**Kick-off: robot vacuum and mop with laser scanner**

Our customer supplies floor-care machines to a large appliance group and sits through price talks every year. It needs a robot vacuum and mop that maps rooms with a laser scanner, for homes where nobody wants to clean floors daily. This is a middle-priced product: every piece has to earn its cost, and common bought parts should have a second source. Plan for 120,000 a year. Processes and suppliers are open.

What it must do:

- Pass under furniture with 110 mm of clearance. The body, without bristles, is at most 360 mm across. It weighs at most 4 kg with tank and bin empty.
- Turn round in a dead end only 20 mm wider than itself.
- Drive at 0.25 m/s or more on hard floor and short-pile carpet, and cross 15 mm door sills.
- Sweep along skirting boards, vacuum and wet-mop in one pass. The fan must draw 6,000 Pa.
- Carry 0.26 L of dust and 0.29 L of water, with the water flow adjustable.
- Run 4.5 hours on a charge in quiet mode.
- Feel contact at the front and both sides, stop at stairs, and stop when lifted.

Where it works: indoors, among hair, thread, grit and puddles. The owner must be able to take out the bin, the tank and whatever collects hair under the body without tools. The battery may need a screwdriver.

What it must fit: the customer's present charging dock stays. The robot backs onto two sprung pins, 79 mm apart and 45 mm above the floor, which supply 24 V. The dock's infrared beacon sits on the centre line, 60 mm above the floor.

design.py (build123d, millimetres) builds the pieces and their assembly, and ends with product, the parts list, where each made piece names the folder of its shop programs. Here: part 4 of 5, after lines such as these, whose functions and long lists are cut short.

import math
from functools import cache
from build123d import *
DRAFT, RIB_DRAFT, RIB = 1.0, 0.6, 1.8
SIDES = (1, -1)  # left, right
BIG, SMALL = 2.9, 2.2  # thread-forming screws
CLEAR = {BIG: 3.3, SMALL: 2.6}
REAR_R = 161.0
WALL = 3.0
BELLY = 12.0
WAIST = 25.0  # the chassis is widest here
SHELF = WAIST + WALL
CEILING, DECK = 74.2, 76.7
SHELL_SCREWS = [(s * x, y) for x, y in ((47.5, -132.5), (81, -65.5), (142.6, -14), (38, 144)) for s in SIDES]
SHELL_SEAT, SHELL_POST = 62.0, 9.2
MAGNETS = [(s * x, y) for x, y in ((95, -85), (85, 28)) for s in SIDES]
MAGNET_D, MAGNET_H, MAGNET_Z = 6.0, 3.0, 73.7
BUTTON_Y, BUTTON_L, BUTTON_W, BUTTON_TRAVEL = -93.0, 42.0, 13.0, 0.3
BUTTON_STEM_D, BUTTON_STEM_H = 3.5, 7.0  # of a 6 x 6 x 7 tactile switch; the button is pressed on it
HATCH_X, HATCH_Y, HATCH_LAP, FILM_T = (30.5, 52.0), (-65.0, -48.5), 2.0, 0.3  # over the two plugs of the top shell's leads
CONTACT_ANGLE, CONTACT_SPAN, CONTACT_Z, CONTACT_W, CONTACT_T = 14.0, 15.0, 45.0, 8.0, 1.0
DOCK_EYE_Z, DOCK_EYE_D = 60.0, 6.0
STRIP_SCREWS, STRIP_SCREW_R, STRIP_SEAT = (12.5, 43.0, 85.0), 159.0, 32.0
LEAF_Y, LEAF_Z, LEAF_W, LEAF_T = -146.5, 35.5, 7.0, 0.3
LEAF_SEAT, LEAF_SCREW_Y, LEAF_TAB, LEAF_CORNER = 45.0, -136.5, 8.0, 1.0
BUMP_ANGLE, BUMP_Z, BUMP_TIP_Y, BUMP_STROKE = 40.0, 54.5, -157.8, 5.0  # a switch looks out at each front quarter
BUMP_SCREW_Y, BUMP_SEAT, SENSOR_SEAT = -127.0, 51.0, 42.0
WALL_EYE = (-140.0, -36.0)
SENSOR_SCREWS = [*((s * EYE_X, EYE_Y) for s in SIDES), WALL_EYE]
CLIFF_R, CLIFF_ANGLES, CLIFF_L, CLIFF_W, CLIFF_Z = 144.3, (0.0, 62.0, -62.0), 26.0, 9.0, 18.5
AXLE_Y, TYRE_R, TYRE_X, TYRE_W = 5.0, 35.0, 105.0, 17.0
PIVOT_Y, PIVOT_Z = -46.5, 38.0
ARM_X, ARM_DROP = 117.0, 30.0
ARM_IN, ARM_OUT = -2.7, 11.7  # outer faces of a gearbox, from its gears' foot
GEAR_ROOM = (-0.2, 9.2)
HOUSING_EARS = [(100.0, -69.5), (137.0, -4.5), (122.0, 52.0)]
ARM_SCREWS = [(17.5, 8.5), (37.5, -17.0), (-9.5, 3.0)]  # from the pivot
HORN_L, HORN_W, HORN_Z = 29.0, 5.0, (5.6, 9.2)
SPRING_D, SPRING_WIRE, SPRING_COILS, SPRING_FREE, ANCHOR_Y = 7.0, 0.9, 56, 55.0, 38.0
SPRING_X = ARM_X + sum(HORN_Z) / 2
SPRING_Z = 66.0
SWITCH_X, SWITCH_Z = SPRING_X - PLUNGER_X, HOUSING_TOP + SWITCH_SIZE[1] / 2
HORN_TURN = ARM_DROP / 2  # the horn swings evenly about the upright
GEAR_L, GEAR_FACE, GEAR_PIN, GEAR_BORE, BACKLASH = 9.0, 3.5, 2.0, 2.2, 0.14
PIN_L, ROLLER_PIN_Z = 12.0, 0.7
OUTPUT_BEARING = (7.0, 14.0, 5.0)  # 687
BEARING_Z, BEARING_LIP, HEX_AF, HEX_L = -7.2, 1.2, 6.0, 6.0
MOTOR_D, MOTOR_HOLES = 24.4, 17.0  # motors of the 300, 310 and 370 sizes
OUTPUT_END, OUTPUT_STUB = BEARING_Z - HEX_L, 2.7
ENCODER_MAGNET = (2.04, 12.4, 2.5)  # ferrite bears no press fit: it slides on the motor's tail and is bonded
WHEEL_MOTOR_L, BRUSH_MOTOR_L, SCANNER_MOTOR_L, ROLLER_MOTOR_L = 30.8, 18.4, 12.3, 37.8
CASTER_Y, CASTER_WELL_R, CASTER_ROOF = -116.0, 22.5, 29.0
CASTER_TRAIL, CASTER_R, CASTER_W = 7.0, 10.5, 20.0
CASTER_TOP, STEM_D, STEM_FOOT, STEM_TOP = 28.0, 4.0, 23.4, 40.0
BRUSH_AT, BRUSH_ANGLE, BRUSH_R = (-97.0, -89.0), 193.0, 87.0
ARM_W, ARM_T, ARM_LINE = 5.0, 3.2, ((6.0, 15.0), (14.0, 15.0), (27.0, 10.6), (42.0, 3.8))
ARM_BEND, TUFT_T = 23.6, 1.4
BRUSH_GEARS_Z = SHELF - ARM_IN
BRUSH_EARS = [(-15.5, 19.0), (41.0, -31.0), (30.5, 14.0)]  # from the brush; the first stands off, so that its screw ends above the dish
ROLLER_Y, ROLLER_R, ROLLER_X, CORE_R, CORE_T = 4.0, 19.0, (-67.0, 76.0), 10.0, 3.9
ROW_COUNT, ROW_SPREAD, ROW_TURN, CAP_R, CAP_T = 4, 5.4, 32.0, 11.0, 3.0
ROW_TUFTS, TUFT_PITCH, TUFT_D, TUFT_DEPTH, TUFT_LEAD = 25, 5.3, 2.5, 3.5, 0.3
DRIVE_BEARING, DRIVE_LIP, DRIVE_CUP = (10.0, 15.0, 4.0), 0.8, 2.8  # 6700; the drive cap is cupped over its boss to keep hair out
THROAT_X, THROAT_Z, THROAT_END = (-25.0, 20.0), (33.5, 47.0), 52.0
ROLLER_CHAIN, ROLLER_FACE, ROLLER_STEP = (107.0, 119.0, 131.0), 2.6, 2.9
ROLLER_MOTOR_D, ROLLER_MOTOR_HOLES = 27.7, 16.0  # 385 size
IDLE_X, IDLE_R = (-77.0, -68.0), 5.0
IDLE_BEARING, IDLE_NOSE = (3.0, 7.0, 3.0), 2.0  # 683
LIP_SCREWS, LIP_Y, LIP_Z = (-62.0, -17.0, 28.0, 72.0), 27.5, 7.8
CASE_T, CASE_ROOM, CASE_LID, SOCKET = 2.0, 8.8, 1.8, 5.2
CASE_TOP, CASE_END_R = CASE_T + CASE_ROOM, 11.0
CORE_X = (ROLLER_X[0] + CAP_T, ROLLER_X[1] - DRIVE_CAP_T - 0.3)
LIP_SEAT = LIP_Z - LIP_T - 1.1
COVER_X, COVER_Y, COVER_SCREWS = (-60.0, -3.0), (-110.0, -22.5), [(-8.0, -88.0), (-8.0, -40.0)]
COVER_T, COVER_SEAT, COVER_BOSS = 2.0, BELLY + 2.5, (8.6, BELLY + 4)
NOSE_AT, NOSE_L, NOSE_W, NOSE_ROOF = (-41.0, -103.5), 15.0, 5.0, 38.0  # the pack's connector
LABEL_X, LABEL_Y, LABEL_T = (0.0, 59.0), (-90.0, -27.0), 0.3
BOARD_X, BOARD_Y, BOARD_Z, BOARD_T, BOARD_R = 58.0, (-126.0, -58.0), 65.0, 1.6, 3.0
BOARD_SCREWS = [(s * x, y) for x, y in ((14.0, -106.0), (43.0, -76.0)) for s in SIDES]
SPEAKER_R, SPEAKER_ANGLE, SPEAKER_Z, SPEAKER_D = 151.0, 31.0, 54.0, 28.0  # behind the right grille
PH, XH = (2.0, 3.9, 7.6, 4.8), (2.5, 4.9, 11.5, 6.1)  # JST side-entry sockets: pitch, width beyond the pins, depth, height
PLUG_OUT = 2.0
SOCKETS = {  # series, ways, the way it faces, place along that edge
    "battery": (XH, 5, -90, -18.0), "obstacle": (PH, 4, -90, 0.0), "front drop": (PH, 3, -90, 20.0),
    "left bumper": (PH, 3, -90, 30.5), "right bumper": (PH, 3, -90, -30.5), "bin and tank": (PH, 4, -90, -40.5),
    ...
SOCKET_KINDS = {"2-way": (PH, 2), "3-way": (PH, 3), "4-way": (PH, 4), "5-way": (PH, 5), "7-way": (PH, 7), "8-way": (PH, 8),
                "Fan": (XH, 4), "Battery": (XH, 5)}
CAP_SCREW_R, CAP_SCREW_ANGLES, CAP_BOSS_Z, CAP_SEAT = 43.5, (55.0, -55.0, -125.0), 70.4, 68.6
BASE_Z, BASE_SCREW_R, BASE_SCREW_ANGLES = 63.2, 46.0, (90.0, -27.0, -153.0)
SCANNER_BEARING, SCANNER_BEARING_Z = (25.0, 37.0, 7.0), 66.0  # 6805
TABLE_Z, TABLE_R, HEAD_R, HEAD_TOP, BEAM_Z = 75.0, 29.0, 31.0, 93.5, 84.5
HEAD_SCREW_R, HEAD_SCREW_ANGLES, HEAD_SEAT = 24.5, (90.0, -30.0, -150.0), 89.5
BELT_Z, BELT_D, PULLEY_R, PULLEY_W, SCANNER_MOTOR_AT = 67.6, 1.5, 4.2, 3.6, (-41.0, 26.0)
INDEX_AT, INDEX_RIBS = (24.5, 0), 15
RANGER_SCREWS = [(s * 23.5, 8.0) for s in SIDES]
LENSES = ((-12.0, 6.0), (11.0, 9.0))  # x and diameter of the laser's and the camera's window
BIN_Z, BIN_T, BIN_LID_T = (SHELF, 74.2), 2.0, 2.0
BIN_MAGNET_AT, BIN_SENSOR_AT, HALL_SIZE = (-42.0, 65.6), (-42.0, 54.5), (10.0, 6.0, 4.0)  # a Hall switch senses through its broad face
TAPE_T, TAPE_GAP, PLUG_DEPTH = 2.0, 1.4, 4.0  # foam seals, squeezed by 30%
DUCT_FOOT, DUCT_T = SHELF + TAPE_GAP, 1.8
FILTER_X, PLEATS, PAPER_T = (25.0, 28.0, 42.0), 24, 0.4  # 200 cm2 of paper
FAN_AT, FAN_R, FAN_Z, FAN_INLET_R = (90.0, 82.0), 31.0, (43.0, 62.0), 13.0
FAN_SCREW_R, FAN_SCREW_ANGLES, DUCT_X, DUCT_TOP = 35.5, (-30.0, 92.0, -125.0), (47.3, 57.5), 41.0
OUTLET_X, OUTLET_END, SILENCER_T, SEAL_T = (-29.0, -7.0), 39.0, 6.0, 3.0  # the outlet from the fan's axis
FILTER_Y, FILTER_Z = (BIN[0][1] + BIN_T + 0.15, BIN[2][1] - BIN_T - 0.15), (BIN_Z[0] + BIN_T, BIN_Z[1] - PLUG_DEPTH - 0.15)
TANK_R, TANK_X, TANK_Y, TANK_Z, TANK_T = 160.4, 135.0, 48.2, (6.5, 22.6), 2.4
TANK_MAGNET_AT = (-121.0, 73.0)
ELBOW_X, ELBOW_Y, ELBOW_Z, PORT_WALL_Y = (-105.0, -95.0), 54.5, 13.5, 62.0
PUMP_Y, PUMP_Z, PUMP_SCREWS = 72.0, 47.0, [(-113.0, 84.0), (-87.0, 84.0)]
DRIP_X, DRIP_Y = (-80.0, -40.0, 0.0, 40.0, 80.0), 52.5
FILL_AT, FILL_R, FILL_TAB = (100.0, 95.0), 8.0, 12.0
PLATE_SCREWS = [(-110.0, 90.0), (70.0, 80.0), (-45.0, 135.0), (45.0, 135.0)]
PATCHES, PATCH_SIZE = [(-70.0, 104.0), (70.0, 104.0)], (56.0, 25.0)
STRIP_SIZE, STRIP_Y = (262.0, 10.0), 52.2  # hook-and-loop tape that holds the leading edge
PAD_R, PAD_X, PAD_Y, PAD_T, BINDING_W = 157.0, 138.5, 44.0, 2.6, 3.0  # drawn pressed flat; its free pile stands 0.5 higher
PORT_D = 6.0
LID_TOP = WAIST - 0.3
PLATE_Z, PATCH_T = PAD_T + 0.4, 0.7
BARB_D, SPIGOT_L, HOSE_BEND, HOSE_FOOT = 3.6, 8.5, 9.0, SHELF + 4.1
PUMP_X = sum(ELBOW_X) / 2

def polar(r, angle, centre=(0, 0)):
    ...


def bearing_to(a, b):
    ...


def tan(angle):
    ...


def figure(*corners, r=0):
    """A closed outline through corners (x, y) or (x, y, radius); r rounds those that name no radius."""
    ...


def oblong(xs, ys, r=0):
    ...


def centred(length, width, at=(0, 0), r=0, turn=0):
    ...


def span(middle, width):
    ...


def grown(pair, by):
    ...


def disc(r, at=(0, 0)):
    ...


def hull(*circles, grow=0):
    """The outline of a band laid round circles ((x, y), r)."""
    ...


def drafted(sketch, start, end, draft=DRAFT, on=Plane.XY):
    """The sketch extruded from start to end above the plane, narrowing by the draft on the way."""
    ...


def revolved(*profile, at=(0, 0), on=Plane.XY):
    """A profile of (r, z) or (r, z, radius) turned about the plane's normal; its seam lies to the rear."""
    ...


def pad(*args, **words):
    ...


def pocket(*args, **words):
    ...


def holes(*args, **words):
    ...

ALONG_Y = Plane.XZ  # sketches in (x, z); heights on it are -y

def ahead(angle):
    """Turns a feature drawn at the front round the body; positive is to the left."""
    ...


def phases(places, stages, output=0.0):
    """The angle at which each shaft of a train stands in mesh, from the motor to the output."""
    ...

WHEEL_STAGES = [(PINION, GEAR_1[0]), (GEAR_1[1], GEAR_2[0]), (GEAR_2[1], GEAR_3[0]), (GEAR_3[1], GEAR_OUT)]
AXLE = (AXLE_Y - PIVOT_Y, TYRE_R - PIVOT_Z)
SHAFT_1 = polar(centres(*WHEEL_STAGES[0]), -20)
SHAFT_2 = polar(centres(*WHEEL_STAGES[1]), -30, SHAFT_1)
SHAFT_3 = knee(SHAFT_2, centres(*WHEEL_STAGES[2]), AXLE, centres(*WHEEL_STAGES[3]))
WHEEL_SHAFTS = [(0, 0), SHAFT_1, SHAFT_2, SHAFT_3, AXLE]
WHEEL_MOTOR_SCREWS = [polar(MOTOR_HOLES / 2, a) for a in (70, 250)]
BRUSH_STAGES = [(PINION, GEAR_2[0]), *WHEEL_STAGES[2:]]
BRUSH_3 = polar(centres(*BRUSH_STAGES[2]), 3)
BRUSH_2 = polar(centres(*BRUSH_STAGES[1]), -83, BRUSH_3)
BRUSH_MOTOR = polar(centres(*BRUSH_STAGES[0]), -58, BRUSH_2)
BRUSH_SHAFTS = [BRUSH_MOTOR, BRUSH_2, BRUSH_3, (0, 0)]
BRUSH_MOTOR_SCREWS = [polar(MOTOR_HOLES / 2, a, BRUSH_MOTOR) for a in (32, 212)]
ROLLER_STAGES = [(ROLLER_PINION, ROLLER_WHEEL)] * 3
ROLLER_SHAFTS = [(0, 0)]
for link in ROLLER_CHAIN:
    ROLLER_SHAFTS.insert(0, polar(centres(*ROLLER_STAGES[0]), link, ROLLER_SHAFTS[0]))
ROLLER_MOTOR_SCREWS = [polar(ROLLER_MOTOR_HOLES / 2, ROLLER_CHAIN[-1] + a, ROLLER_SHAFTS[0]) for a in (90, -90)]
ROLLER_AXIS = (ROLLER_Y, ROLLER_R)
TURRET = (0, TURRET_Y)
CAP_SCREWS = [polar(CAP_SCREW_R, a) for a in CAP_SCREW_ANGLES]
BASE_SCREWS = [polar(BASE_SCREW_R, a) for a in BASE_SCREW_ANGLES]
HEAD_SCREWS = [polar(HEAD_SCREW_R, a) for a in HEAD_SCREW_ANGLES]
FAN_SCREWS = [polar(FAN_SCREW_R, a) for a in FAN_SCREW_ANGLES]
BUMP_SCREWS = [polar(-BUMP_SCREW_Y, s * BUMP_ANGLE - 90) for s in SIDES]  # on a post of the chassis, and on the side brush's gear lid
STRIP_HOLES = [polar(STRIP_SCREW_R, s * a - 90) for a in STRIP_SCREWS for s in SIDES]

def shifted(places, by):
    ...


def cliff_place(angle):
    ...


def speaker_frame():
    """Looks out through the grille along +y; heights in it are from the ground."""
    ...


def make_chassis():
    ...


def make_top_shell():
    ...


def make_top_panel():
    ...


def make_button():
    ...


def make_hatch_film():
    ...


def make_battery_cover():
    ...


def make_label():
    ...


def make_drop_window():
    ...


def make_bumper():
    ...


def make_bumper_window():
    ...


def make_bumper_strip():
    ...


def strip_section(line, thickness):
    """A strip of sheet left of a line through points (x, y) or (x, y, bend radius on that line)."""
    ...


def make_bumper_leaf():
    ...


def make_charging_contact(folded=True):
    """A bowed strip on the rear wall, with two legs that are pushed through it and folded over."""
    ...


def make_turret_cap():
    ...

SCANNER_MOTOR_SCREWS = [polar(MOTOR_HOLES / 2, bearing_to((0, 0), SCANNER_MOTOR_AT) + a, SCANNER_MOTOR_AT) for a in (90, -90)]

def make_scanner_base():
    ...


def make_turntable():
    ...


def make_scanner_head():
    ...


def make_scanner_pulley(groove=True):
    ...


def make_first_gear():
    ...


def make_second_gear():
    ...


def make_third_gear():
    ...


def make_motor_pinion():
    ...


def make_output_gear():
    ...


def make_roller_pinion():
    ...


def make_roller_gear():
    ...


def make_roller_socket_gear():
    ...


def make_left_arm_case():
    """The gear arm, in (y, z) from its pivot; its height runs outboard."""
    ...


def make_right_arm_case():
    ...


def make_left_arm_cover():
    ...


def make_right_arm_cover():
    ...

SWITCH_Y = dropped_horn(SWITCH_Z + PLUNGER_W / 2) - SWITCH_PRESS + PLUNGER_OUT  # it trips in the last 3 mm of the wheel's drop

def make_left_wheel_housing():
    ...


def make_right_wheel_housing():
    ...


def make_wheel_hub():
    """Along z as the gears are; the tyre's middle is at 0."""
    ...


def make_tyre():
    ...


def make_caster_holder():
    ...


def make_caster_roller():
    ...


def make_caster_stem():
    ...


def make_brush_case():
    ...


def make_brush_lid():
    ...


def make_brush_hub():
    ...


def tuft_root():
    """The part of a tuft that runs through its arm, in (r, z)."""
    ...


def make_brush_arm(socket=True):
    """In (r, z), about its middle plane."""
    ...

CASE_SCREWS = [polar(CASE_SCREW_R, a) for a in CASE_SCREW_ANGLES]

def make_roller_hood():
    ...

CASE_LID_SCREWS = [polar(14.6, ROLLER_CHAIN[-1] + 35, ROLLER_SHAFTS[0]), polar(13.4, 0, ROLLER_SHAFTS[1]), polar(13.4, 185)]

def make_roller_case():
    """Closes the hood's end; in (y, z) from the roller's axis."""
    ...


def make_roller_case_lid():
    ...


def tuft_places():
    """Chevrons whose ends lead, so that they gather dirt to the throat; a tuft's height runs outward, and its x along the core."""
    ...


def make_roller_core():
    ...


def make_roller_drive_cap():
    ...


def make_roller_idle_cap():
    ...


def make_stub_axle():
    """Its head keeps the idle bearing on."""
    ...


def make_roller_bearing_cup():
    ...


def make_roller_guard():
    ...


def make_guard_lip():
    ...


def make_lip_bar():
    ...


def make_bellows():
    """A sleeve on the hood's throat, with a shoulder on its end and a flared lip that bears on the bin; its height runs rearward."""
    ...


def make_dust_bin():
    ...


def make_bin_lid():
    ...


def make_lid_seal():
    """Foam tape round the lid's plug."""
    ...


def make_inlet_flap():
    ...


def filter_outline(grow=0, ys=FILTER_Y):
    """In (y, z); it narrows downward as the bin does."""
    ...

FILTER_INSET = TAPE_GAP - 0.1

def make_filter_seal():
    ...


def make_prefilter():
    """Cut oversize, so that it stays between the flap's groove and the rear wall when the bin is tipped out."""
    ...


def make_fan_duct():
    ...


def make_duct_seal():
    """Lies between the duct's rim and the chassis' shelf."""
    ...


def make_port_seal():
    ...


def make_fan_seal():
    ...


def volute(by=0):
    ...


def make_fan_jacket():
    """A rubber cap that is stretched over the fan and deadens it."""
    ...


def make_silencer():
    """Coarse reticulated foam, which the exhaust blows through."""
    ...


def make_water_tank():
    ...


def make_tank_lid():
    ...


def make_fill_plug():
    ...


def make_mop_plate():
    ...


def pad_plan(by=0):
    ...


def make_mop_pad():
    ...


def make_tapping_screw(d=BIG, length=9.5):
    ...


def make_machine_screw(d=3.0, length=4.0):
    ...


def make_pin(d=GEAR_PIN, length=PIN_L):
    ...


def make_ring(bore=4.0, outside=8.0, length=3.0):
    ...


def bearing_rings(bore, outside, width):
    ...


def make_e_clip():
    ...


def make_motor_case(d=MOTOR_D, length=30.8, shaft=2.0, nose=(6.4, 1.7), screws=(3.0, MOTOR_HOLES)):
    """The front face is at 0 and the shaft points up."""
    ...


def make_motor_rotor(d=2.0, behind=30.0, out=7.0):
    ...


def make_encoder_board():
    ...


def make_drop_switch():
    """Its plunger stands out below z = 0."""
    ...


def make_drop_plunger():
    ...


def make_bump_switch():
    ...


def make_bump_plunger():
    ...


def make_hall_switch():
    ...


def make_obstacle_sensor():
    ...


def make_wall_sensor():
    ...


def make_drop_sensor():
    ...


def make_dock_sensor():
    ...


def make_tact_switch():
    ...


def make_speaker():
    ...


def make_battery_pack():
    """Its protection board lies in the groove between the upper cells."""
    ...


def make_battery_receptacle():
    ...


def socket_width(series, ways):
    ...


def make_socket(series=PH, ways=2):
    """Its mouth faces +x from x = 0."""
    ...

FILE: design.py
def make_plug(series=PH, ways=2):
    height, width = series[3], socket_width(series, ways)
    with BuildPart() as part:
        pad(oblong((-4.8, 0), span(0, width - 1.18)), 0.6, height - 0.6, 0)
        pad(oblong((-4, 0), span(0, width - 3.6)), height - 0.6, height - 0.1, 0)
        pad(oblong((0, PLUG_OUT), span(0, width - 0.1)), 0.2, height - 0.1, 0)
    return part.part


def make_main_board():
    with BuildPart() as part:
        pad(oblong(span(0, 2 * BOARD_X), BOARD_Y, BOARD_R), 0, BOARD_T, 0)
        holes(BOARD_SCREWS, 2.7, 0, BOARD_T)
    return part.part


def make_ranger():
    with BuildPart() as part:
        pad(figure((-18, -20), (18, -20), (18, 14), (-18, 14), r=2), TABLE_Z, BEAM_Z + 4.8, 0)
        for (x, d), at in zip(LENSES, RANGER_SCREWS):
            pad(disc(d / 2, (x, BEAM_Z)), 20, 23.5, 0, ALONG_Y)
            pad(oblong(sorted((at[0] * 0.7, at[0] * 1.1)), span(at[1], 5)), TABLE_Z + 5, TABLE_Z + 6.5, 0)
        holes(RANGER_SCREWS, CLEAR[SMALL], TABLE_Z + 5, TABLE_Z + 6.5)
        pad(disc(6.5), TABLE_Z, BASE_Z + 7, 0)  # turning coil
    return part.part


def make_index_sensor():
    with BuildPart() as part:
        pad(disc(2.46), 0, 4.2, 0)
        pad(disc(3.5), 0, -1, 0)
    return part.part


def make_scanner_belt():
    with BuildPart() as part:
        path = hull(((0, 0), TABLE_R + BELT_D / 2), (SCANNER_MOTOR_AT, PULLEY_R + BELT_D / 2)).outer_wire()
        with BuildSketch(Plane(path @ 0, z_dir=path % 0)):
            Circle(BELT_D / 2)
        sweep(path=path)
    return part.part


def make_roller_tuft():
    """A bundle that is folded over a wire anchor and punched into its hole; it fans out along the row."""
    foot, tip = CORE_R - TUFT_DEPTH + 0.1, ROLLER_R - 0.05
    with BuildPart() as part:
        pad(disc(TUFT_D / 2 + 0.03), foot, CORE_R, -RIB_DRAFT)
        pad(centred(TUFT_D - 0.25, 0.8), CORE_R, tip, -7)
    return part.part


def make_brush_tuft():
    (r, z), turn = ARM_LINE[-1], bearing_to(*ARM_LINE[-2:])
    start = polar(TUFT_T / 2, turn - 90, (r, z))
    with BuildPart() as part:
        pad(strip_section([start, (start[0] - start[1] / tan(turn), 0, 22), (BRUSH_R, 0)], TUFT_T), -7, 7, 0)
        add(drafted(figure((r - 2, -1.6), (r + 4, -1.6), (BRUSH_R + 1, -6), (BRUSH_R + 1, 6), (r + 4, 1.6), (r - 2, 1.6)), 1, -8, 0, Plane.XZ),
            mode=Mode.INTERSECT)
        pad(tuft_root(), -1.6, 1.6, 0)
    return part.part


def make_filter():
    x0, x1 = FILTER_X[1:]
    ys = grown(FILTER_Y, -3.5)
    folds = [(x0 + 0.5 + (k % 2) * (x1 - x0 - 1.4), ys[0] - 1 + k * (ys[1] - ys[0] + 2) / (2 * PLEATS)) for k in range(2 * PLEATS + 1)]
    with BuildPart() as part:
        pad(filter_outline(-FILTER_INSET), x0, x1, 0, Plane.YZ)
        pocket(oblong(ys, grown(FILTER_Z, -3.2)), x0, x1, 0, Plane.YZ)
        add([drafted(figure(*[(x, y + s * PAPER_T / 2) for (x, y), s in ((a, -1), (b, -1), (b, 1), (a, 1))]), *grown(FILTER_Z, -2.4), 0)
             for a, b in zip(folds, folds[1:])])
    return part.part


def make_fan_housing():
    low, high = FAN_Z
    with BuildPart() as part:
        pad(volute(), low, high, 0)
        fillet(part.faces().sort_by(Axis.Z)[-1].edges(), 5)
        pad(oblong(OUTLET_X, (0, OUTLET_END)), low, high, 0)
        for angle, at in zip(FAN_SCREW_ANGLES, FAN_SCREWS):
            pad(hull((at, 3.3), (polar(FAN_R - 3, angle), 3.6)), low, low + 2, 0)
            pad(disc(3.3, at), DUCT_TOP, low, 0)
        pad(disc(15), high, high + 3, 0)
        pad(centred(26, 22, r=2), high + 3, high + 4.6, 0)  # driver board
        pad(centred(4, 10, (10, 0)), high + 4.6, high + 8.5, 0)  # keyed socket
        pocket(volute(2.4), low + 1.5, high - 3, 0)
        pocket(oblong(grown(OUTLET_X, -1.6), (5, OUTLET_END)), low + 1.5, high - 3, 0)
        holes([(0, 0)], 2 * FAN_INLET_R, low, low + 1.5)
        holes([(0, 0)], 3.06, high - 3, high + 2)
        holes(FAN_SCREWS, CLEAR[BIG], DUCT_TOP, low + 2)
    return part.part


def make_fan_impeller():
    low, high = FAN_Z
    with BuildPart() as part:
        add(revolved((0, low + 7), (3, low + 7), (8, high - 5), (24.5, high - 5), (24.5, high - 3.6), (1.5, high - 3.6), (1.5, high + 1.8),
                     (0, high + 1.8)))
        add([drafted(figure(polar(12, 40 * k), polar(19, 40 * k + 16), polar(24.4, 40 * k + 42), polar(24.4, 40 * k + 47), polar(18.4, 40 * k + 20),
                            polar(12, 40 * k + 6)), low + 3, high - 5, 0) for k in range(9)])
    return part.part


def make_pump():
    with BuildPart() as part:
        pad(centred(18, 16, (0, PUMP_Z), 4), -PUMP_Y, -PUMP_Y - 18, 0, ALONG_Y)
        pad(centred(15, 12, (0, PUMP_Z), 5), -PUMP_Y - 18, -PUMP_Y - 36, 0, ALONG_Y)
        pad(centred(33, 7, (0, PUMP_SCREWS[0][1]), 3), PUMP_Z - 8, PUMP_Z - 6, 0)
        holes(shifted(PUMP_SCREWS, (-PUMP_X, 0)), CLEAR[BIG], PUMP_Z - 8, PUMP_Z - 6)
        for x in ELBOW_X:
            pad(disc(BARB_D / 2, (x - PUMP_X, PUMP_Z)), -PUMP_Y, -PUMP_Y + 6, 0, ALONG_Y)
            holes([(x - PUMP_X, PUMP_Z)], 2, -PUMP_Y + 6, -PUMP_Y - 6, on=ALONG_Y)
        holes([(PUMP_Y + 5, PUMP_Z)], 2, -5, 5, on=Plane.YZ)
    return part.part


def make_elbow():
    reach = PORT_WALL_Y - ELBOW_Y + SPIGOT_L
    with BuildPart() as part:
        add(revolved((0, ELBOW_Z - 2.6), (2.6, ELBOW_Z - 2.6), (2.6, WAIST), (2, WAIST), (2, SHELF + 4), (BARB_D / 2, SHELF + 4),
                     (BARB_D / 2, HOSE_FOOT + 5), (0, HOSE_FOOT + 5)))
        add(revolved((0, 0), (BARB_D / 2, 0), (BARB_D / 2, -reach + 1), (1.3, -reach), (0, -reach), at=(0, ELBOW_Z), on=ALONG_Y))
        holes([(0, 0)], 2, ELBOW_Z - 1.2, HOSE_FOOT + 5)
        holes([(0, ELBOW_Z)], 1.9, 0, -reach, on=ALONG_Y)
    return part.part


def make_hose():
    with BuildPart() as part:
        with BuildLine(Plane.YZ) as way:
            FilletPolyline((0, HOSE_FOOT), (0, PUMP_Z), (PUMP_Y - ELBOW_Y - 0.5, PUMP_Z), radius=HOSE_BEND)
        with BuildSketch(Plane.XY.offset(HOSE_FOOT)):
            Circle(2.75)
            Circle(BARB_D / 2 - 0.1, mode=Mode.SUBTRACT)
        sweep(path=way.line)
    return part.part


def make_port_valve():
    """Drawn as the elbow's spigot holds it open; its slit shuts when the tank is drawn out."""
    r = PORT_D / 2 + 0.1
    with BuildPart() as part:
        add(revolved((1.55, 0.9), (4.2, 0.9), (4.2, 0), (r, 0), (r, -2.55), (r + 0.45, -2.55), (2.4, -7), (1.55, -7)))
    return part.part


def make_patch():
    with BuildPart() as part:
        pad(centred(*PATCH_SIZE), 0, PATCH_T - 0.15, 0)
    return part.part


def make_tape_strip():
    """Punched where the water drips through."""
    with BuildPart() as part:
        pad(centred(*STRIP_SIZE, (0, STRIP_Y)), 0, PATCH_T - 0.15, 0)
        holes([(x, DRIP_Y) for x in DRIP_X], 5.0, 0, PATCH_T)
    return part.part


def make_pad_binding():
    with BuildPart() as part:
        pad(pad_plan(), 0, PAD_T + 0.2, 0)
        pocket(pad_plan(BINDING_W), 0, PAD_T + 0.2, 0)
    return part.part


# ---------------------------------------------------------------- places

OVER = Rot(180, 0, 0)
WHEEL_TURNS = phases(WHEEL_SHAFTS, WHEEL_STAGES)
BRUSH_TURNS = phases(BRUSH_SHAFTS, BRUSH_STAGES, BRUSH_ANGLE)
ROLLER_TURNS = phases(ROLLER_SHAFTS, ROLLER_STAGES)


def at(place, z=0.0, turn=0.0, over=False):
    return Pos(*place, z) * Rot(0, 0, turn) * (OVER if over else Location())


def arm_frame(side):
    return Pos(side * ARM_X, PIVOT_Y, PIVOT_Z) * Plane.YZ.location


def in_arm(side, place, z=0.0, turn=0.0, over=False):
    return arm_frame(side) * at(place, side * z, turn, over != (side < 0))


def in_brush(*args, **words):
    return Pos(*BRUSH_AT, BRUSH_GEARS_Z) * at(*args, **words)


def in_roller(*args, **words):
    return Pos(ROLLER_X[1], *ROLLER_AXIS) * Plane.YZ.location * at(*args, **words)


def on_roller(x, turn=0.0, over=False):
    return in_roller((0, 0), x - ROLLER_X[1], turn, over)


def in_turret(*args, **words):
    return Pos(*TURRET) * at(*args, **words)


def rearward(x, y, z):
    """A piece's height points to the rear."""
    return Plane((x, y, z), x_dir=(-1, 0, 0), z_dir=(0, 1, 0)).location


def switch_place(side):
    return rearward(side * SWITCH_X, SWITCH_Y, SWITCH_Z) * Rot(0, 0, 90 + 90 * side)


def bin_sensor_place():
    """On edge, with its broad face to the bin's magnet."""
    return rearward(BIN_SENSOR_AT[0], BIN_SENSOR_AT[1] - HALL_SIZE[2] / 2, SHELF + HALL_SIZE[1] / 2)


def speaker_place():
    return speaker_frame() * Pos(0, 0, SPEAKER_Z + 7) * Rot(RIB_DRAFT, 0, 0) * rearward(0, 0, -7)


def socket_place(name):
    facing, along = SOCKETS[name][2:]
    edge = {0: (BOARD_X, along), 180: (-BOARD_X, along), -90: (along, BOARD_Y[0]), 90: (along, BOARD_Y[1])}[facing]
    return at(edge, BOARD_Z + BOARD_T, facing)


def sockets(series, ways):
    return [name for name, socket in SOCKETS.items() if socket[:2] == (series, ways)]


def horn_eye():
    return polar(HORN_L, 90 + HORN_TURN, (PIVOT_Y, PIVOT_Z))


SPRING_Y = (horn_eye()[0] + HORN_W / 2 + 1.1, ANCHOR_Y - 3.35)


def make_wheel_spring():  # drawn and measured between horn and post; its hooks add 8 to the free and the fitted length
    return make_ring(SPRING_D - 2 * SPRING_WIRE, SPRING_D, SPRING_Y[1] - SPRING_Y[0])


if __name__ == "__main__":
    big, big_long, big_longest = (make_tapping_screw(BIG, n) for n in (9.5, 13, 22))
    small = make_tapping_screw(SMALL, 6.5)
    gear_pin, pinion, gears = make_pin(), make_motor_pinion(), (make_first_gear(), make_second_gear(), make_third_gear(), make_output_gear())
    output_inner, output_outer = bearing_rings(*OUTPUT_BEARING)
    idle_inner, idle_outer = bearing_rings(*IDLE_BEARING)
    drive_inner, drive_outer = bearing_rings(*DRIVE_BEARING)
    scanner_inner, scanner_outer = bearing_rings(*SCANNER_BEARING)
    magnet, patch, roller_gear = make_ring(0, MAGNET_D, MAGNET_H), make_patch(), make_roller_gear()
    m2, m3 = make_machine_screw(2, 4), make_machine_screw(3, 5)
    motor_tail = ARM_IN - WHEEL_MOTOR_L
    board_top = BOARD_Z + BOARD_T
    brush_motor = in_brush(BRUSH_MOTOR, ARM_OUT, bearing_to(*BRUSH_MOTOR_SCREWS), True)
    roller_motor = in_roller(ROLLER_SHAFTS[0], 0, bearing_to(*ROLLER_MOTOR_SCREWS))
    scanner_motor = in_turret(SCANNER_MOTOR_AT, BASE_Z, bearing_to(*SCANNER_MOTOR_SCREWS))
    core = on_roller(sum(CORE_X) / 2, ROW_TURN)
    tufts = [core * place for place in tuft_places()]
    brush_arms = [at(BRUSH_AT, 0, BRUSH_ANGLE + 120 * k) * Rot(90, 0, 0) for k in range(3)]

    def copies(piece, places):
        return [place * piece for place in places]

    def on_board(make, kind):
        return copies(make(*SOCKET_KINDS[kind]), map(socket_place, sockets(*SOCKET_KINDS[kind])))

    assembly = Compound(children=[
        make_chassis(),  # Chassis-1
        make_top_shell(),  # Top shell-1
        *copies(big, [at(p, SHELL_SEAT - WALL, over=True) for p in SHELL_SCREWS]),  # Shell screw
        make_top_panel(),  # Top panel-1
        *copies(magnet, [at(p, MAGNET_Z - MAGNET_H) for p in MAGNETS]),  # Shell magnet
        *copies(magnet, [at(p, MAGNET_Z + 0.1) for p in MAGNETS]),  # Panel magnet
        Pos(0, BUTTON_Y) * make_button(),  # Button-1

        *copies(make_hatch_film(), [Pos(x, 0, DECK - FILM_T - 0.1) for x in (0, -sum(HATCH_X))]),  # Hatch film
        *copies(make_charging_contact(), [Pos(0, 0, CONTACT_Z) * Rot(0, turn, 0) for turn in (0, 180)]),  # Charging contact
        rearward(0, REAR_R - 4.3, DOCK_EYE_Z) * make_dock_sensor(),  # Dock sensor-1
        make_battery_pack(),  # Battery-1
        at(NOSE_AT, NOSE_ROOF) * make_battery_receptacle(),  # Battery receptacle-1
        make_battery_cover(),  # Battery cover-1
        *copies(big, [at(p, COVER_SEAT, over=True) for p in COVER_SCREWS]),  # Battery cover screw
        Pos(sum(LABEL_X) / 2, sum(LABEL_Y) / 2, BELLY + 0.1) * make_label(),  # Rating label-1
        *copies(make_drop_window(), [cliff_place(a) * Pos(0, 0, CLIFF_Z) for a in CLIFF_ANGLES]),  # Drop window
        *copies(make_drop_sensor(), [cliff_place(a) * Pos(0, 0, CLIFF_Z + 2) for a in CLIFF_ANGLES]),  # Drop sensor
        speaker_place() * make_speaker(),  # Speaker-1
        Pos(0, 0, BOARD_Z) * make_main_board(),  # Main board-1
        *copies(small, [at(p, board_top) for p in BOARD_SCREWS]),  # Board screw
        Pos(0, BUTTON_Y, board_top) * make_tact_switch(),  # Button switch-1
        Pos(0, BUTTON_Y, board_top + 2.4) * make_ring(0, BUTTON_STEM_D, BUTTON_STEM_H - 2.4),  # Button switch stem-1
        *on_board(make_socket, "2-way"),  # 2-way socket
        *on_board(make_plug, "2-way"),  # 2-way plug
        *on_board(make_socket, "3-way"),  # 3-way socket
        *on_board(make_plug, "3-way"),  # 3-way plug
        *on_board(make_socket, "4-way"),  # 4-way socket
        *on_board(make_plug, "4-way"),  # 4-way plug
        *on_board(make_socket, "5-way"),  # 5-way socket
        *on_board(make_plug, "5-way"),  # 5-way plug
        *on_board(make_socket, "7-way"),  # 7-way socket
        *on_board(make_plug, "7-way"),  # 7-way plug
        *on_board(make_socket, "8-way"),  # 8-way socket
        *on_board(make_plug, "8-way"),  # 8-way plug
        *on_board(make_socket, "Fan"),  # Fan socket
        *on_board(make_plug, "Fan"),  # Fan plug
        *on_board(make_socket, "Battery"),  # Battery socket
        *on_board(make_plug, "Battery"),  # Battery plug

        make_bumper(),  # Bumper-1
        make_bumper_window(),  # Bumper window-1
        make_bumper_strip(),  # Bumper strip-1
        *copies(small, [at(p, STRIP_SEAT, over=True) for p in STRIP_HOLES]),  # Strip screw
        Pos(0, LEAF_Y, LEAF_Z) * make_bumper_leaf(),  # Bumper leaf spring-1
        Pos(0, LEAF_SCREW_Y, LEAF_SEAT + LEAF_T) * big,  # Leaf screw-1
        *copies(make_bump_switch(), [ahead(s * BUMP_ANGLE) for s in SIDES]),  # Bumper switch
        *copies(make_bump_plunger(), [ahead(s * BUMP_ANGLE) for s in SIDES]),  # Bumper switch plunger
        make_obstacle_sensor(),  # Obstacle sensor-1
        at(WALL_EYE, SENSOR_SEAT) * make_wall_sensor(),  # Wall sensor-1
        *copies(big, [*(at(p, SENSOR_SEAT + 2) for p in SENSOR_SCREWS), *(at(p, BUMP_SEAT + 2) for p in BUMP_SCREWS)]),  # Sensor screw
        *copies(make_hall_switch(), [bin_sensor_place(), at(TANK_MAGNET_AT, SHELF)]),  # Hall switch

        arm_frame(1) * make_left_arm_case(),  # Left arm case-1
        arm_frame(-1) * make_right_arm_case(),  # Right arm case-1
        arm_frame(1) * make_left_arm_cover(),  # Left arm cover-1
        arm_frame(-1) * make_right_arm_cover(),  # Right arm cover-1
        *copies(small, [in_arm(s, p, ARM_OUT - 1.1) for s in SIDES for p in ARM_SCREWS]),  # Arm screw
        *copies(make_motor_case(), [in_arm(s, (0, 0), ARM_IN, bearing_to(*WHEEL_MOTOR_SCREWS)) for s in SIDES]),  # Wheel motor
        *copies(make_motor_rotor(behind=WHEEL_MOTOR_L + 6.4), [in_arm(s, (0, 0), ARM_IN, WHEEL_TURNS[0]) for s in SIDES]),  # Wheel motor rotor
        *copies(m3, [in_arm(s, p, GEAR_ROOM[0]) for s in SIDES for p in WHEEL_MOTOR_SCREWS]),  # Wheel motor screw
        *copies(make_encoder_board(), [in_arm(s, (0, 0), motor_tail - 3.2, -90) for s in SIDES]),  # Wheel encoder
        *copies(make_ring(*ENCODER_MAGNET), [in_arm(s, (0, 0), motor_tail - 6.3) for s in SIDES]),  # Encoder magnet
        *copies(pinion, [*(in_arm(s, (0, 0), 0.3, WHEEL_TURNS[0]) for s in SIDES), in_brush(BRUSH_MOTOR, GEAR_L - 0.3, BRUSH_TURNS[0], True)]),  # Motor pinion
        *copies(gears[0], [in_arm(s, SHAFT_1, 0, WHEEL_TURNS[1]) for s in SIDES]),  # First gear
        *copies(gears[1], [*(in_arm(s, SHAFT_2, GEAR_L, WHEEL_TURNS[2], True) for s in SIDES), in_brush(BRUSH_2, GEAR_L, BRUSH_TURNS[1], True)]),  # Second gear
        *copies(gears[2], [*(in_arm(s, SHAFT_3, 0, WHEEL_TURNS[3]) for s in SIDES), in_brush(BRUSH_3, 0, BRUSH_TURNS[2])]),  # Third gear
        *copies(gears[3], [*(in_arm(s, AXLE) for s in SIDES), in_brush((0, 0), 0, BRUSH_ANGLE)]),  # Output gear
        *copies(gear_pin, [in_arm(s, p, -1.5) for s in SIDES for p in WHEEL_SHAFTS[1:4]]),  # Arm gear pin
        *copies(output_inner, [*(in_arm(s, AXLE, BEARING_Z) for s in SIDES), in_brush((0, 0), BEARING_Z)]),  # Output bearing inner ring
        *copies(output_outer, [*(in_arm(s, AXLE, BEARING_Z) for s in SIDES), in_brush((0, 0), BEARING_Z)]),  # Output bearing outer ring
        *copies(make_wheel_hub(), [in_arm(s, AXLE, TYRE_X - ARM_X) for s in SIDES]),  # Wheel hub
        *copies(make_tyre(), [in_arm(s, AXLE, TYRE_X - ARM_X) for s in SIDES]),  # Tyre
        *copies(big, [in_arm(s, AXLE, OUTPUT_END - WALL, over=True) for s in SIDES]),  # Wheel screw
        make_left_wheel_housing(),  # Left wheel housing-1
        make_right_wheel_housing(),  # Right wheel housing-1
        *copies(big, [Pos(s * x, y, PIVOT_Z + WALL) for s in SIDES for x, y in HOUSING_EARS]),  # Housing screw
        *copies(make_wheel_spring(), [rearward(s * SPRING_X, SPRING_Y[0], SPRING_Z) for s in SIDES]),  # Wheel spring
        *copies(big, [Pos(s * SPRING_X, ANCHOR_Y, SPRING_Z + 0.7) for s in SIDES]),  # Spring anchor screw
        *copies(make_drop_switch(), map(switch_place, SIDES)),  # Wheel drop switch
        *copies(make_drop_plunger(), map(switch_place, SIDES)),  # Wheel drop switch plunger

        Pos(0, CASTER_Y) * make_caster_holder(),  # Caster holder-1
        Pos(0, CASTER_Y + CASTER_TRAIL, CASTER_R) * Rot(0, 90, 0) * make_caster_roller(),  # Caster roller-1
        Pos(-13, CASTER_Y + CASTER_TRAIL, CASTER_R) * Rot(0, 90, 0) * make_pin(3, 26),  # Caster axle-1
        Pos(0, CASTER_Y) * make_caster_stem(),  # Caster stem-1
        Pos(0, CASTER_Y, STEM_TOP + 0.3) * Rot(0, 0, -90) * make_e_clip(),  # Caster clip-1

        in_brush((0, 0)) * make_brush_case(),  # Brush gear case-1
        in_brush((0, 0)) * make_brush_lid(),  # Brush gear lid-1
        *copies(big_longest, [in_brush(p, ARM_OUT) for p in BRUSH_EARS]),  # Brush case screw
        *copies(gear_pin, [in_brush(p, -1.5) for p in BRUSH_SHAFTS[1:3]]),  # Brush gear pin
        brush_motor * make_motor_case(length=BRUSH_MOTOR_L, screws=(2.0, MOTOR_HOLES)),  # Brush motor-1
        in_brush(BRUSH_MOTOR, ARM_OUT, BRUSH_TURNS[0], True) * make_motor_rotor(behind=BRUSH_MOTOR_L - 1),  # Brush motor rotor-1
        *copies(make_machine_screw(2, 5), [in_brush(p, GEAR_ROOM[1], over=True) for p in BRUSH_MOTOR_SCREWS]),  # Brush motor screw
        at(BRUSH_AT, 0, BRUSH_ANGLE) * make_brush_hub(),  # Side brush hub-1
        *copies(make_brush_arm(), brush_arms),  # Side brush arm
        *copies(make_brush_tuft(), brush_arms),  # Bristle tuft
        in_brush((0, 0), OUTPUT_END - 2, over=True) * big,  # Side brush screw-1

        make_roller_hood(),  # Roller hood-1
        in_roller((0, 0)) * make_roller_case(),  # Roller gear case-1
        in_roller((0, 0)) * make_roller_case_lid(),  # Roller gear lid-1
        *copies(small, [in_roller(p, CASE_T) for p in CASE_SCREWS]),  # Roller case screw
        *copies(small, [in_roller(p, CASE_TOP + CASE_LID) for p in CASE_LID_SCREWS]),  # Roller lid screw
        roller_motor * make_motor_case(ROLLER_MOTOR_D, ROLLER_MOTOR_L, 2.3, (10, 2.4), (2.5, ROLLER_MOTOR_HOLES)),  # Roller motor-1
        in_roller(ROLLER_SHAFTS[0], 0, ROLLER_TURNS[0]) * make_motor_rotor(2.3, ROLLER_MOTOR_L - 1, CASE_TOP - 0.3),  # Roller motor rotor-1
        *copies(make_machine_screw(2.5, 4), [in_roller(p, CASE_T) for p in ROLLER_MOTOR_SCREWS]),  # Roller motor screw
        in_roller(ROLLER_SHAFTS[0], CASE_TOP - 0.3 - ROLLER_STEP, ROLLER_TURNS[0]) * make_roller_pinion(),  # Roller pinion-1
        in_roller(ROLLER_SHAFTS[1], CASE_T + 0.2 + ROLLER_STEP, ROLLER_TURNS[1]) * roller_gear,  # Roller gear-1
        in_roller(ROLLER_SHAFTS[2], CASE_T + 0.2, ROLLER_TURNS[2]) * roller_gear,  # Roller gear-2
        in_roller((0, 0)) * make_roller_socket_gear(),  # Roller socket gear-1
        *copies(gear_pin, [in_roller(p, ROLLER_PIN_Z) for p in ROLLER_SHAFTS[1:3]]),  # Roller gear pin
        core * make_roller_core(),  # Roller core-1
        *copies(make_roller_tuft(), tufts),  # Roller tuft
        in_roller((0, 0), CASE_T - DRIVE_BEARING[2]) * drive_inner,  # Roller drive bearing inner ring-1
        in_roller((0, 0), CASE_T - DRIVE_BEARING[2]) * drive_outer,  # Roller drive bearing outer ring-1
        on_roller(CORE_X[1]) * make_roller_drive_cap(),  # Roller drive cap-1
        on_roller(CORE_X[0], over=True) * make_roller_idle_cap(),  # Roller idle cap-1
        on_roller(IDLE_X[1] - 1 - IDLE_BEARING[2], over=True) * make_stub_axle(),  # Roller stub axle-1
        on_roller(IDLE_X[1] - 1, over=True) * idle_inner,  # Roller bearing inner ring-1
        on_roller(IDLE_X[1] - 1, over=True) * idle_outer,  # Roller bearing outer ring-1
        on_roller(IDLE_X[1], over=True) * make_roller_bearing_cup(),  # Roller bearing cup-1
        make_roller_guard(),  # Roller guard-1
        make_guard_lip(),  # Guard lip-1
        make_lip_bar(),  # Lip bar-1
        *copies(small, [at((x, LIP_Y), LIP_SEAT, over=True) for x in LIP_SCREWS]),  # Lip screw
        rearward(0, THROAT_END, 0) * make_bellows(),  # Bellows-1

        make_dust_bin(),  # Dust bin-1
        rearward(BIN_MAGNET_AT[0], BIN_MAGNET_AT[1] - MAGNET_H / 2, BIN_Z[0] + MAGNET_D / 2 + 0.15) * magnet,  # Bin magnet-1
        make_bin_lid(),  # Bin lid-1
        make_lid_seal(),  # Lid seal-1
        make_inlet_flap(),  # Inlet flap-1
        Pos(FILTER_X[0], 0, 0) * Plane.YZ.location * make_prefilter(),  # Foam prefilter-1
        make_filter(),  # Filter-1
        make_filter_seal(),  # Filter seal-1
        make_fan_duct(),  # Fan duct-1
        Pos(0, 0, DUCT_FOOT - TAPE_T) * make_duct_seal(),  # Duct seal-1
        Pos(DUCT_X[0], 0, DUCT_FOOT) * Rot(0, DRAFT, 0) * Pos(-SEAL_T, 0, -DUCT_FOOT) * Plane.YZ.location * make_port_seal(),  # Port seal-1
        at(FAN_AT, DUCT_TOP) * make_fan_seal(),  # Fan seal-1
        at(FAN_AT) * make_fan_housing(),  # Fan-1
        at(FAN_AT) * make_fan_impeller(),  # Fan impeller-1
        *copies(big_long, [at(p, FAN_Z[0] + 2) for p in shifted(FAN_SCREWS, FAN_AT)]),  # Fan screw
        at(FAN_AT) * make_fan_jacket(),  # Fan jacket-1
        rearward(FAN_AT[0] + sum(OUTLET_X) / 2, FAN_AT[1] + OUTLET_END, sum(FAN_Z) / 2) * make_silencer(),  # Exhaust foam-1

        in_turret((0, 0)) * make_turret_cap(),  # Turret cap-1
        *copies(small, [in_turret(p, CAP_SEAT, over=True) for p in CAP_SCREWS]),  # Cap screw
        in_turret((0, 0)) * make_scanner_base(),  # Scanner base-1
        *copies(big, [in_turret(p, BASE_Z, over=True) for p in BASE_SCREWS]),  # Scanner screw
        in_turret((0, 0), SCANNER_BEARING_Z) * scanner_inner,  # Scanner bearing inner ring-1
        in_turret((0, 0), SCANNER_BEARING_Z) * scanner_outer,  # Scanner bearing outer ring-1
        in_turret((0, 0), BASE_Z + 2) * make_ring(0, 20.2, 4.5),  # Scanner power coil-1
        in_turret(INDEX_AT, BASE_Z) * make_index_sensor(),  # Scanner encoder-1
        in_turret((0, 0)) * make_turntable(),  # Turntable-1
        in_turret((0, 0)) * make_ranger(),  # Laser ranger-1
        *copies(small, [in_turret(p, TABLE_Z + 6.5) for p in RANGER_SCREWS]),  # Ranger screw
        in_turret((0, 0)) * make_scanner_head(),  # Scanner head-1
        *copies(small, [in_turret(p, HEAD_SEAT + 1.6) for p in HEAD_SCREWS]),  # Head screw
        scanner_motor * make_motor_case(length=SCANNER_MOTOR_L, screws=(2.0, MOTOR_HOLES)),  # Scanner motor-1
        in_turret(SCANNER_MOTOR_AT, BASE_Z) * make_motor_rotor(behind=SCANNER_MOTOR_L - 1, out=6.2),  # Scanner motor rotor-1
        *copies(m2, [in_turret(p, BASE_Z + 2) for p in SCANNER_MOTOR_SCREWS]),  # Scanner motor screw
        in_turret(SCANNER_MOTOR_AT, BELT_Z) * make_scanner_pulley(),  # Scanner pulley-1
        in_turret((0, 0), BELT_Z) * make_scanner_belt(),  # Scanner belt-1

        Pos(PUMP_X, 0) * make_pump(),  # Water pump-1
        *copies(big, [at(p, PUMP_Z - 6) for p in PUMP_SCREWS]),  # Pump screw
        *copies(make_elbow(), [Pos(x, ELBOW_Y) for x in ELBOW_X]),  # Water elbow
        *copies(make_hose(), [Pos(x, ELBOW_Y) for x in ELBOW_X]),  # Water hose
        make_water_tank(),  # Water tank-1
        make_tank_lid(),  # Tank lid-1
        at(TANK_MAGNET_AT, LID_TOP - MAGNET_H - 0.1) * magnet,  # Tank magnet-1
        at(FILL_AT, TANK_Z[1] - 0.5) * make_fill_plug(),  # Fill plug-1
        *copies(make_port_valve(), [Pos(x, PORT_WALL_Y + 0.15, ELBOW_Z) * Rot(90, 0, 0) for x in ELBOW_X]),  # Port valve
        make_mop_plate(),  # Mop plate-1
        *copies(small, [at(p, PLATE_Z + 2, over=True) for p in PLATE_SCREWS]),  # Mop plate screw
        *copies(patch, [at(p, PAD_T + PATCH_T - 0.15) for p in PATCHES]),  # Hook patch
        *copies(patch, [at(p, PAD_T) for p in PATCHES]),  # Loop patch
        Pos(0, 0, PAD_T + PATCH_T - 0.15) * make_tape_strip(),  # Hook strip-1
        Pos(0, 0, PAD_T) * make_tape_strip(),  # Loop strip-1
        make_mop_pad(),  # Mop pad-1
        make_pad_binding(),  # Pad binding-1
    ])

    def made(material, finish, **words):
        return {"material": material, "finish": finish, **words}

    def bought(name, material, finish, grams, **words):
        return {"bought": name, "material": material, "finish": finish, "grams": grams, **words}

    def motor_threads(d, pitch, apart):
        return [{"male": False, "d": d, "pitch": pitch, "from": [s * apart / 2, 0, 0], "to": [s * apart / 2, 0, -3]} for s in SIDES]

    def n(name, *numbers):
        return [f"{name}-{k}" for k in numbers or (1,)]

    def upto(name, last, first=1):
        return n(name, *range(first, last + 1))

    def one(*names):
        return [f"{name}-1" for name in names]

    def put(names, way=None, travel=40, **words):
        return {"put": names, **({"from": way, "travel": travel} if way else {}), **words}

    UP, DOWN, LEFT, RIGHT, FRONT, REAR = [0, 0, 1], [0, 0, -1], [1, 0, 0], [-1, 0, 0], [0, -1, 0], [0, 1, 0]
    BLACK, MATT, GLOSS = "#1d1d1f plastic", "#2e2e30 plastic", "#0c0c0e plastic"
    WHITE, GREY, TEAL, RED = "#f0f0ec plastic", "#c9cbcd plastic", "#2b8794 plastic", "#b3222c plastic"
    POM, NYLON_GF = "acetal (POM)", "PA6-GF30"
    WHEEL_MOTOR = "brushed DC motor RK-370 12 V 6000 rpm 3 W"  # the order also asks for a peak of 18 mN m on 12 V, for sills
    BRUSH_MOTOR_NAME = "brushed DC motor RF-310 12 V 5000 rpm 1 W"
    ROLLER_MOTOR = "brushed DC motor RS-385 14.4 V 10000 rpm 9 W"
    SCANNER_MOTOR = "brushed DC motor RF-300 5 V 2400 rpm 0.3 W"
    FAN = "brushless fan motor 14.4 V 35 W 38000 rpm with centrifugal blower 6000 Pa, driver and speed output"
    MICROSWITCH = "detector microswitch 12.8 x 5.8, 2.5 mm stroke, 1 mm pretravel"
    BEARING_687, TAPE = "ball bearing 687ZZ 7x14x5", "hook-and-loop tape 25 mm"
    BEARING_6700, NARROW_TAPE = "ball bearing 6700-2RS 10x15x4", "hook-and-loop tape 10 mm"
    BUMP_SWITCH, TACT = "sprung plunger switch 5 mm stroke, 1 mm pretravel, 1.5 to 1.8 N", "tactile switch 6x6x7 24 V"

    pieces = {
        "Chassis": made("PC-ABS", MATT), "Top shell": made("PC-ABS", MATT), "Top panel": made("PC-ABS", "#161618 plastic"),
        "Button": made("PC", BLACK), "Hatch film": made("PET", MATT),
        "Charging contact": made("brass C260", "nickel", set=True), "Battery cover": made("PC-ABS", MATT), "Rating label": made("PET", MATT),
        "Drop window": made("PC", "#303236 plastic"),
        "Main board": made("FR4", "green"), "Bumper": made("PC-ABS", MATT), "Bumper window": made("PC", GLOSS), "Bumper strip": made("PC-ABS", MATT),
        "Bumper leaf spring": made("stainless spring steel 301", "stainless steel", flexible=True),
        **{f"{side} {name}": made(material, BLACK) for side in ("Left", "Right")
           for name, material in (("arm case", NYLON_GF), ("arm cover", NYLON_GF), ("wheel housing", "PC-ABS"))},
        "Motor pinion": made(POM, WHITE), "First gear": made("PA6", WHITE), "Second gear": made(POM, WHITE), "Third gear": made("PA6", WHITE),
        "Output gear": made(POM, WHITE),
        "Wheel hub": made("PC-ABS", BLACK), "Tyre": made("TPE", "#262626 rubber"), "Wheel spring": made("spring steel", "steel"),
        "Caster holder": made(POM, BLACK), "Caster roller": made("PA6", BLACK), "Caster stem": made("cold-heading steel C10C", "zinc steel"),
        "Brush gear case": made(NYLON_GF, BLACK), "Brush gear lid": made(NYLON_GF, BLACK), "Side brush hub": made(POM, WHITE),
        "Side brush arm": made("TPE", "black rubber"),
        "Roller hood": made("PC-ABS", BLACK), "Roller gear case": made(NYLON_GF, BLACK), "Roller gear lid": made(NYLON_GF, BLACK),
        "Roller pinion": made(POM, WHITE), "Roller gear": made("PA6", WHITE), "Roller socket gear": made(POM, WHITE),
        "Roller core": made("ABS", GREY), "Roller drive cap": made("ABS", RED), "Roller idle cap": made("ABS", RED),
        "Roller bearing cup": made(POM, BLACK), "Roller stub axle": made("cold-heading steel C10C", "zinc steel"),
        "Roller guard": made("PC-ABS", MATT), "Guard lip": made("TPE", "#333335 rubber"), "Lip bar": made("PC-ABS", MATT),
        "Bellows": made("silicone", "black rubber", flexible=True),
        "Dust bin": made("ABS", GREY), "Bin lid": made("ABS", GREY), "Inlet flap": made("silicone", "grey rubber", flexible=True),
        "Foam prefilter": made("foam", "black foam"),
        "Fan duct": made("PC-ABS", BLACK), "Fan jacket": made("silicone", "grey rubber"), "Port seal": made("foam", "black foam"),
        "Duct seal": made("foam", "black foam"), "Fan seal": made("foam", "black foam"), "Exhaust foam": made("foam", "black foam"),
        "Turret cap": made("PC-ABS", BLACK), "Scanner base": made("PC-ABS", BLACK), "Turntable": made("PC-ABS", BLACK),
        "Scanner head": made("PC-ABS", BLACK), "Scanner pulley": made(POM, WHITE),
        "Water tank": made("ABS", TEAL), "Tank lid": made("ABS", TEAL), "Fill plug": made("silicone", "#2b8794 rubber"),
        "Mop plate": made("ABS", TEAL), "Mop pad": made("fabric", "white fabric"),
    }
    for name, piece in pieces.items():
        piece["folder"] = name.lower().replace(" ", "_")
    # The motors' screws carry a locking patch; the others lock in the threads that they form.
    screws = {"TAPPING 2.9x9.5": "Shell, Battery cover, Leaf, Sensor, Wheel, Housing, Spring anchor, Side brush, Scanner, Pump",
              "TAPPING 2.9x13": "Fan", "TAPPING 2.9x22": "Brush case",
              "TAPPING 2.2x6.5": "Board, Strip, Arm, Roller case, Roller lid, Lip, Cap, Ranger, Head, Mop plate", "ISO7045 M3x5": "Wheel motor",
              "ISO7045 M2x5": "Brush motor", "ISO7045 M2.5x4": "Roller motor", "ISO7045 M2x4": "Scanner motor"}
    pieces |= {f"{use} screw": {"bought": size, "finish": "blackened steel"} for size, uses in screws.items() for use in uses.split(", ")}
    pieces |= {name: {"bought": size} for name, size in {
        "Shell magnet": "MAGNET 6x3", "Panel magnet": "MAGNET 6x3", "Bin magnet": "MAGNET 6x3", "Tank magnet": "MAGNET 6x3",
        "Arm gear pin": "ISO2338 2x12", "Brush gear pin": "ISO2338 2x12",
        "Roller gear pin": "ISO2338 2x12", "Caster axle": "ISO2338 3x26",
        "Caster clip": "DIN6799 3.2", "Roller bearing inner ring": "BEARING 683", "Roller bearing outer ring": "BEARING 683",
        "Scanner bearing inner ring": "BEARING 6805", "Scanner bearing outer ring": "BEARING 6805"}.items()}
    pieces |= {
        "Output bearing inner ring": bought(BEARING_687, "steel", "steel", 1), "Output bearing outer ring": bought(BEARING_687, "steel", "steel", 2),
        "Roller drive bearing inner ring": bought(BEARING_6700, "steel", "steel", 0.7),
        "Roller drive bearing outer ring": bought(BEARING_6700, "steel", "steel", 1.2),
        "Wheel motor": bought(WHEEL_MOTOR, "steel", "zinc steel", 56, threads=motor_threads(3, 0.5, MOTOR_HOLES)),
        "Wheel motor rotor": bought(WHEEL_MOTOR, "steel", "steel", 1),
        "Brush motor": bought(BRUSH_MOTOR_NAME, "steel", "zinc steel", 29, threads=motor_threads(2, 0.4, MOTOR_HOLES)),
        "Brush motor rotor": bought(BRUSH_MOTOR_NAME, "steel", "steel", 0.6),
        "Roller motor": bought(ROLLER_MOTOR, "steel", "zinc steel", 80, threads=motor_threads(2.5, 0.45, ROLLER_MOTOR_HOLES)),
        "Roller motor rotor": bought(ROLLER_MOTOR, "steel", "steel", 1.5),
        "Scanner motor": bought(SCANNER_MOTOR, "steel", "zinc steel", 22, threads=motor_threads(2, 0.4, MOTOR_HOLES)),
        "Scanner motor rotor": bought(SCANNER_MOTOR, "steel", "steel", 0.4),
        "Fan": bought(FAN, "PBT-GF30", BLACK, 110), "Fan impeller": bought(FAN, "PBT-GF30", BLACK, 35),
        "Battery": bought("Li-ion battery pack 4S1P 21700 14.4 V 5.0 Ah with protection board, thermistor and pull tab", "PVC",
                          "#2a5caa plastic", 310),
        "Battery receptacle": bought("snap-in panel connector 5-way 6 A for battery packs, keyed", "PA6", BLACK, 1),
        "Wheel encoder": bought("Hall encoder board for 370 motors 3.3 V, with suppression capacitors and keyed socket", "FR4", "green plastic", 3),
        "Encoder magnet": bought("encoder magnet disc 12.4 x 2.5", "ferrite", BLACK, 1.5),
        "Wheel drop switch": bought(MICROSWITCH, "PBT-GF30", BLACK, 1), "Wheel drop switch plunger": bought(MICROSWITCH, POM, RED, 0.05),
        "Bumper switch": bought(BUMP_SWITCH, "PBT-GF30", BLACK, 3), "Bumper switch plunger": bought(BUMP_SWITCH, POM, WHITE, 0.2),
        "Button switch": bought(TACT, "PBT-GF30", BLACK, 0.2), "Button switch stem": bought(TACT, POM, BLACK, 0.05),
        "Obstacle sensor": bought("line-laser obstacle sensor module 3.3 V", "PC", BLACK, 12),
        "Wall sensor": bought("infrared wall sensor module 3.3 V", "PC", BLACK, 3),
        "Drop sensor": bought("infrared cliff sensor module 3.3 V", "PC", BLACK, 2),
        "Dock sensor": bought("infrared receiver with lens 38 kHz 3.3 V", "PC", GLOSS, 1),
        "Hall switch": bought("potted omnipolar Hall switch 3.3 V 3 mT", "PC", BLACK, 0.5),
        "Speaker": bought("speaker 28 mm 8 ohm 1 W", "steel", "zinc steel", 9),
        "Filter": bought("pleated HEPA filter cassette 57 x 37 x 14", "ABS", WHITE, 12),

        "Filter seal": bought("closed-cell foam tape 2 x 14", "foam", "black foam", 0.5),
        "Lid seal": bought("closed-cell foam tape 2 x 4", "foam", "black foam", 0.3),
        "Laser ranger": bought("laser triangulation ranging module 785 nm 5 V with turning coil and optical link", "PC", GLOSS, 26),
        "Scanner power coil": bought("wireless power coil 5 V with optical link, 20 mm", "copper", "copper", 6),
        "Scanner encoder": bought("reflective optical encoder sensor 5 mm 3.3 V", "PC", BLACK, 0.5),
        "Scanner belt": bought("round rubber belt 65 x 1.5 mm", "rubber NBR", "black rubber", 0.5),
        "Water pump": bought("miniature diaphragm water pump 5 V 0.5 W", "PP", WHITE, 24),
        "Water elbow": bought("barbed elbow 3 mm", "PP", WHITE, 0.6),
        "Water hose": bought("silicone hose 3.4 x 5.5", "silicone", "clear", 0.5, tube=5.5),
        "Port valve": bought("silicone cross-slit grommet valve 6 mm", "silicone", "grey rubber", 0.2),
        "Bristle tuft": bought("nylon bristle bundle", "PA6", "black plastic", 0.5, flexible=True),
        "Roller tuft": bought("nylon bristle bundle 2.5 mm with wire anchor", "PA6", "#3a3a3c plastic", 0.08, flexible=True),
        "Hook strip": bought(NARROW_TAPE, "fabric", "grey fabric", 1), "Loop strip": bought(NARROW_TAPE, "fabric", "white fabric", 1),
        "Hook patch": bought(TAPE, "fabric", "grey fabric", 0.5), "Loop patch": bought(TAPE, "fabric", "white fabric", 0.5),
        "Pad binding": bought("polyester binding tape", "fabric", "white fabric", 4),
    }

    for kind, (series, ways) in SOCKET_KINDS.items():
        code, amps = ("PH", 2) if series == PH else ("XH", 3)
        pieces[f"{kind} socket"] = {"bought": f"JST {code} side-entry socket {ways}-way {amps} A", "material": "PA6", "finish": WHITE}
        pieces[f"{kind} plug"] = {"bought": f"JST {code} keyed crimp plug {ways}-way {amps} A", "material": "PA6", "finish": WHITE}
    board_sockets, board_plugs = ([copy for kind, size in SOCKET_KINDS.items() for copy in upto(f"{kind} {half}", len(sockets(*size)))]
                                  for half in ("socket", "plug"))

    bodies, joints, couples, stops, springs, drives, joins, order, followers = {"frame": one("Chassis")}, [], [], [], [], [], [], [], []

    def hinge(name, on, members, place, axis, **words):
        bodies[name] = members
        joints.append({"name": name, "type": "hinge", "on": on, "moves": name, "at": list(place), "axis": axis, **words})

    def slide(name, on, members, place, axis, travel, **words):
        bodies[name] = members
        joints.append({"name": name, "type": "slide", "on": on, "moves": name, "at": list(place), "axis": axis, "range": [0, travel], **words})

    def train(names, on, members, places, axis, stages):
        """Hinges and meshes of a gear train from the motor to the output; the first copy of each body carries its teeth."""
        for name, copies_, place in zip(names, members, places):
            hinge(name, on, copies_, place.position, axis)
        for k, (small_gear, large_gear) in reversed(list(enumerate(stages))):
            couples.append({"follows": names[k], "drive": names[k + 1], "ratio": -large_gear[1] / small_gear[1],
                            "between": [members[k][0], members[k + 1][0]]})

    def join(kind, piece, others):
        joins.extend([other, piece, kind] for other in others)
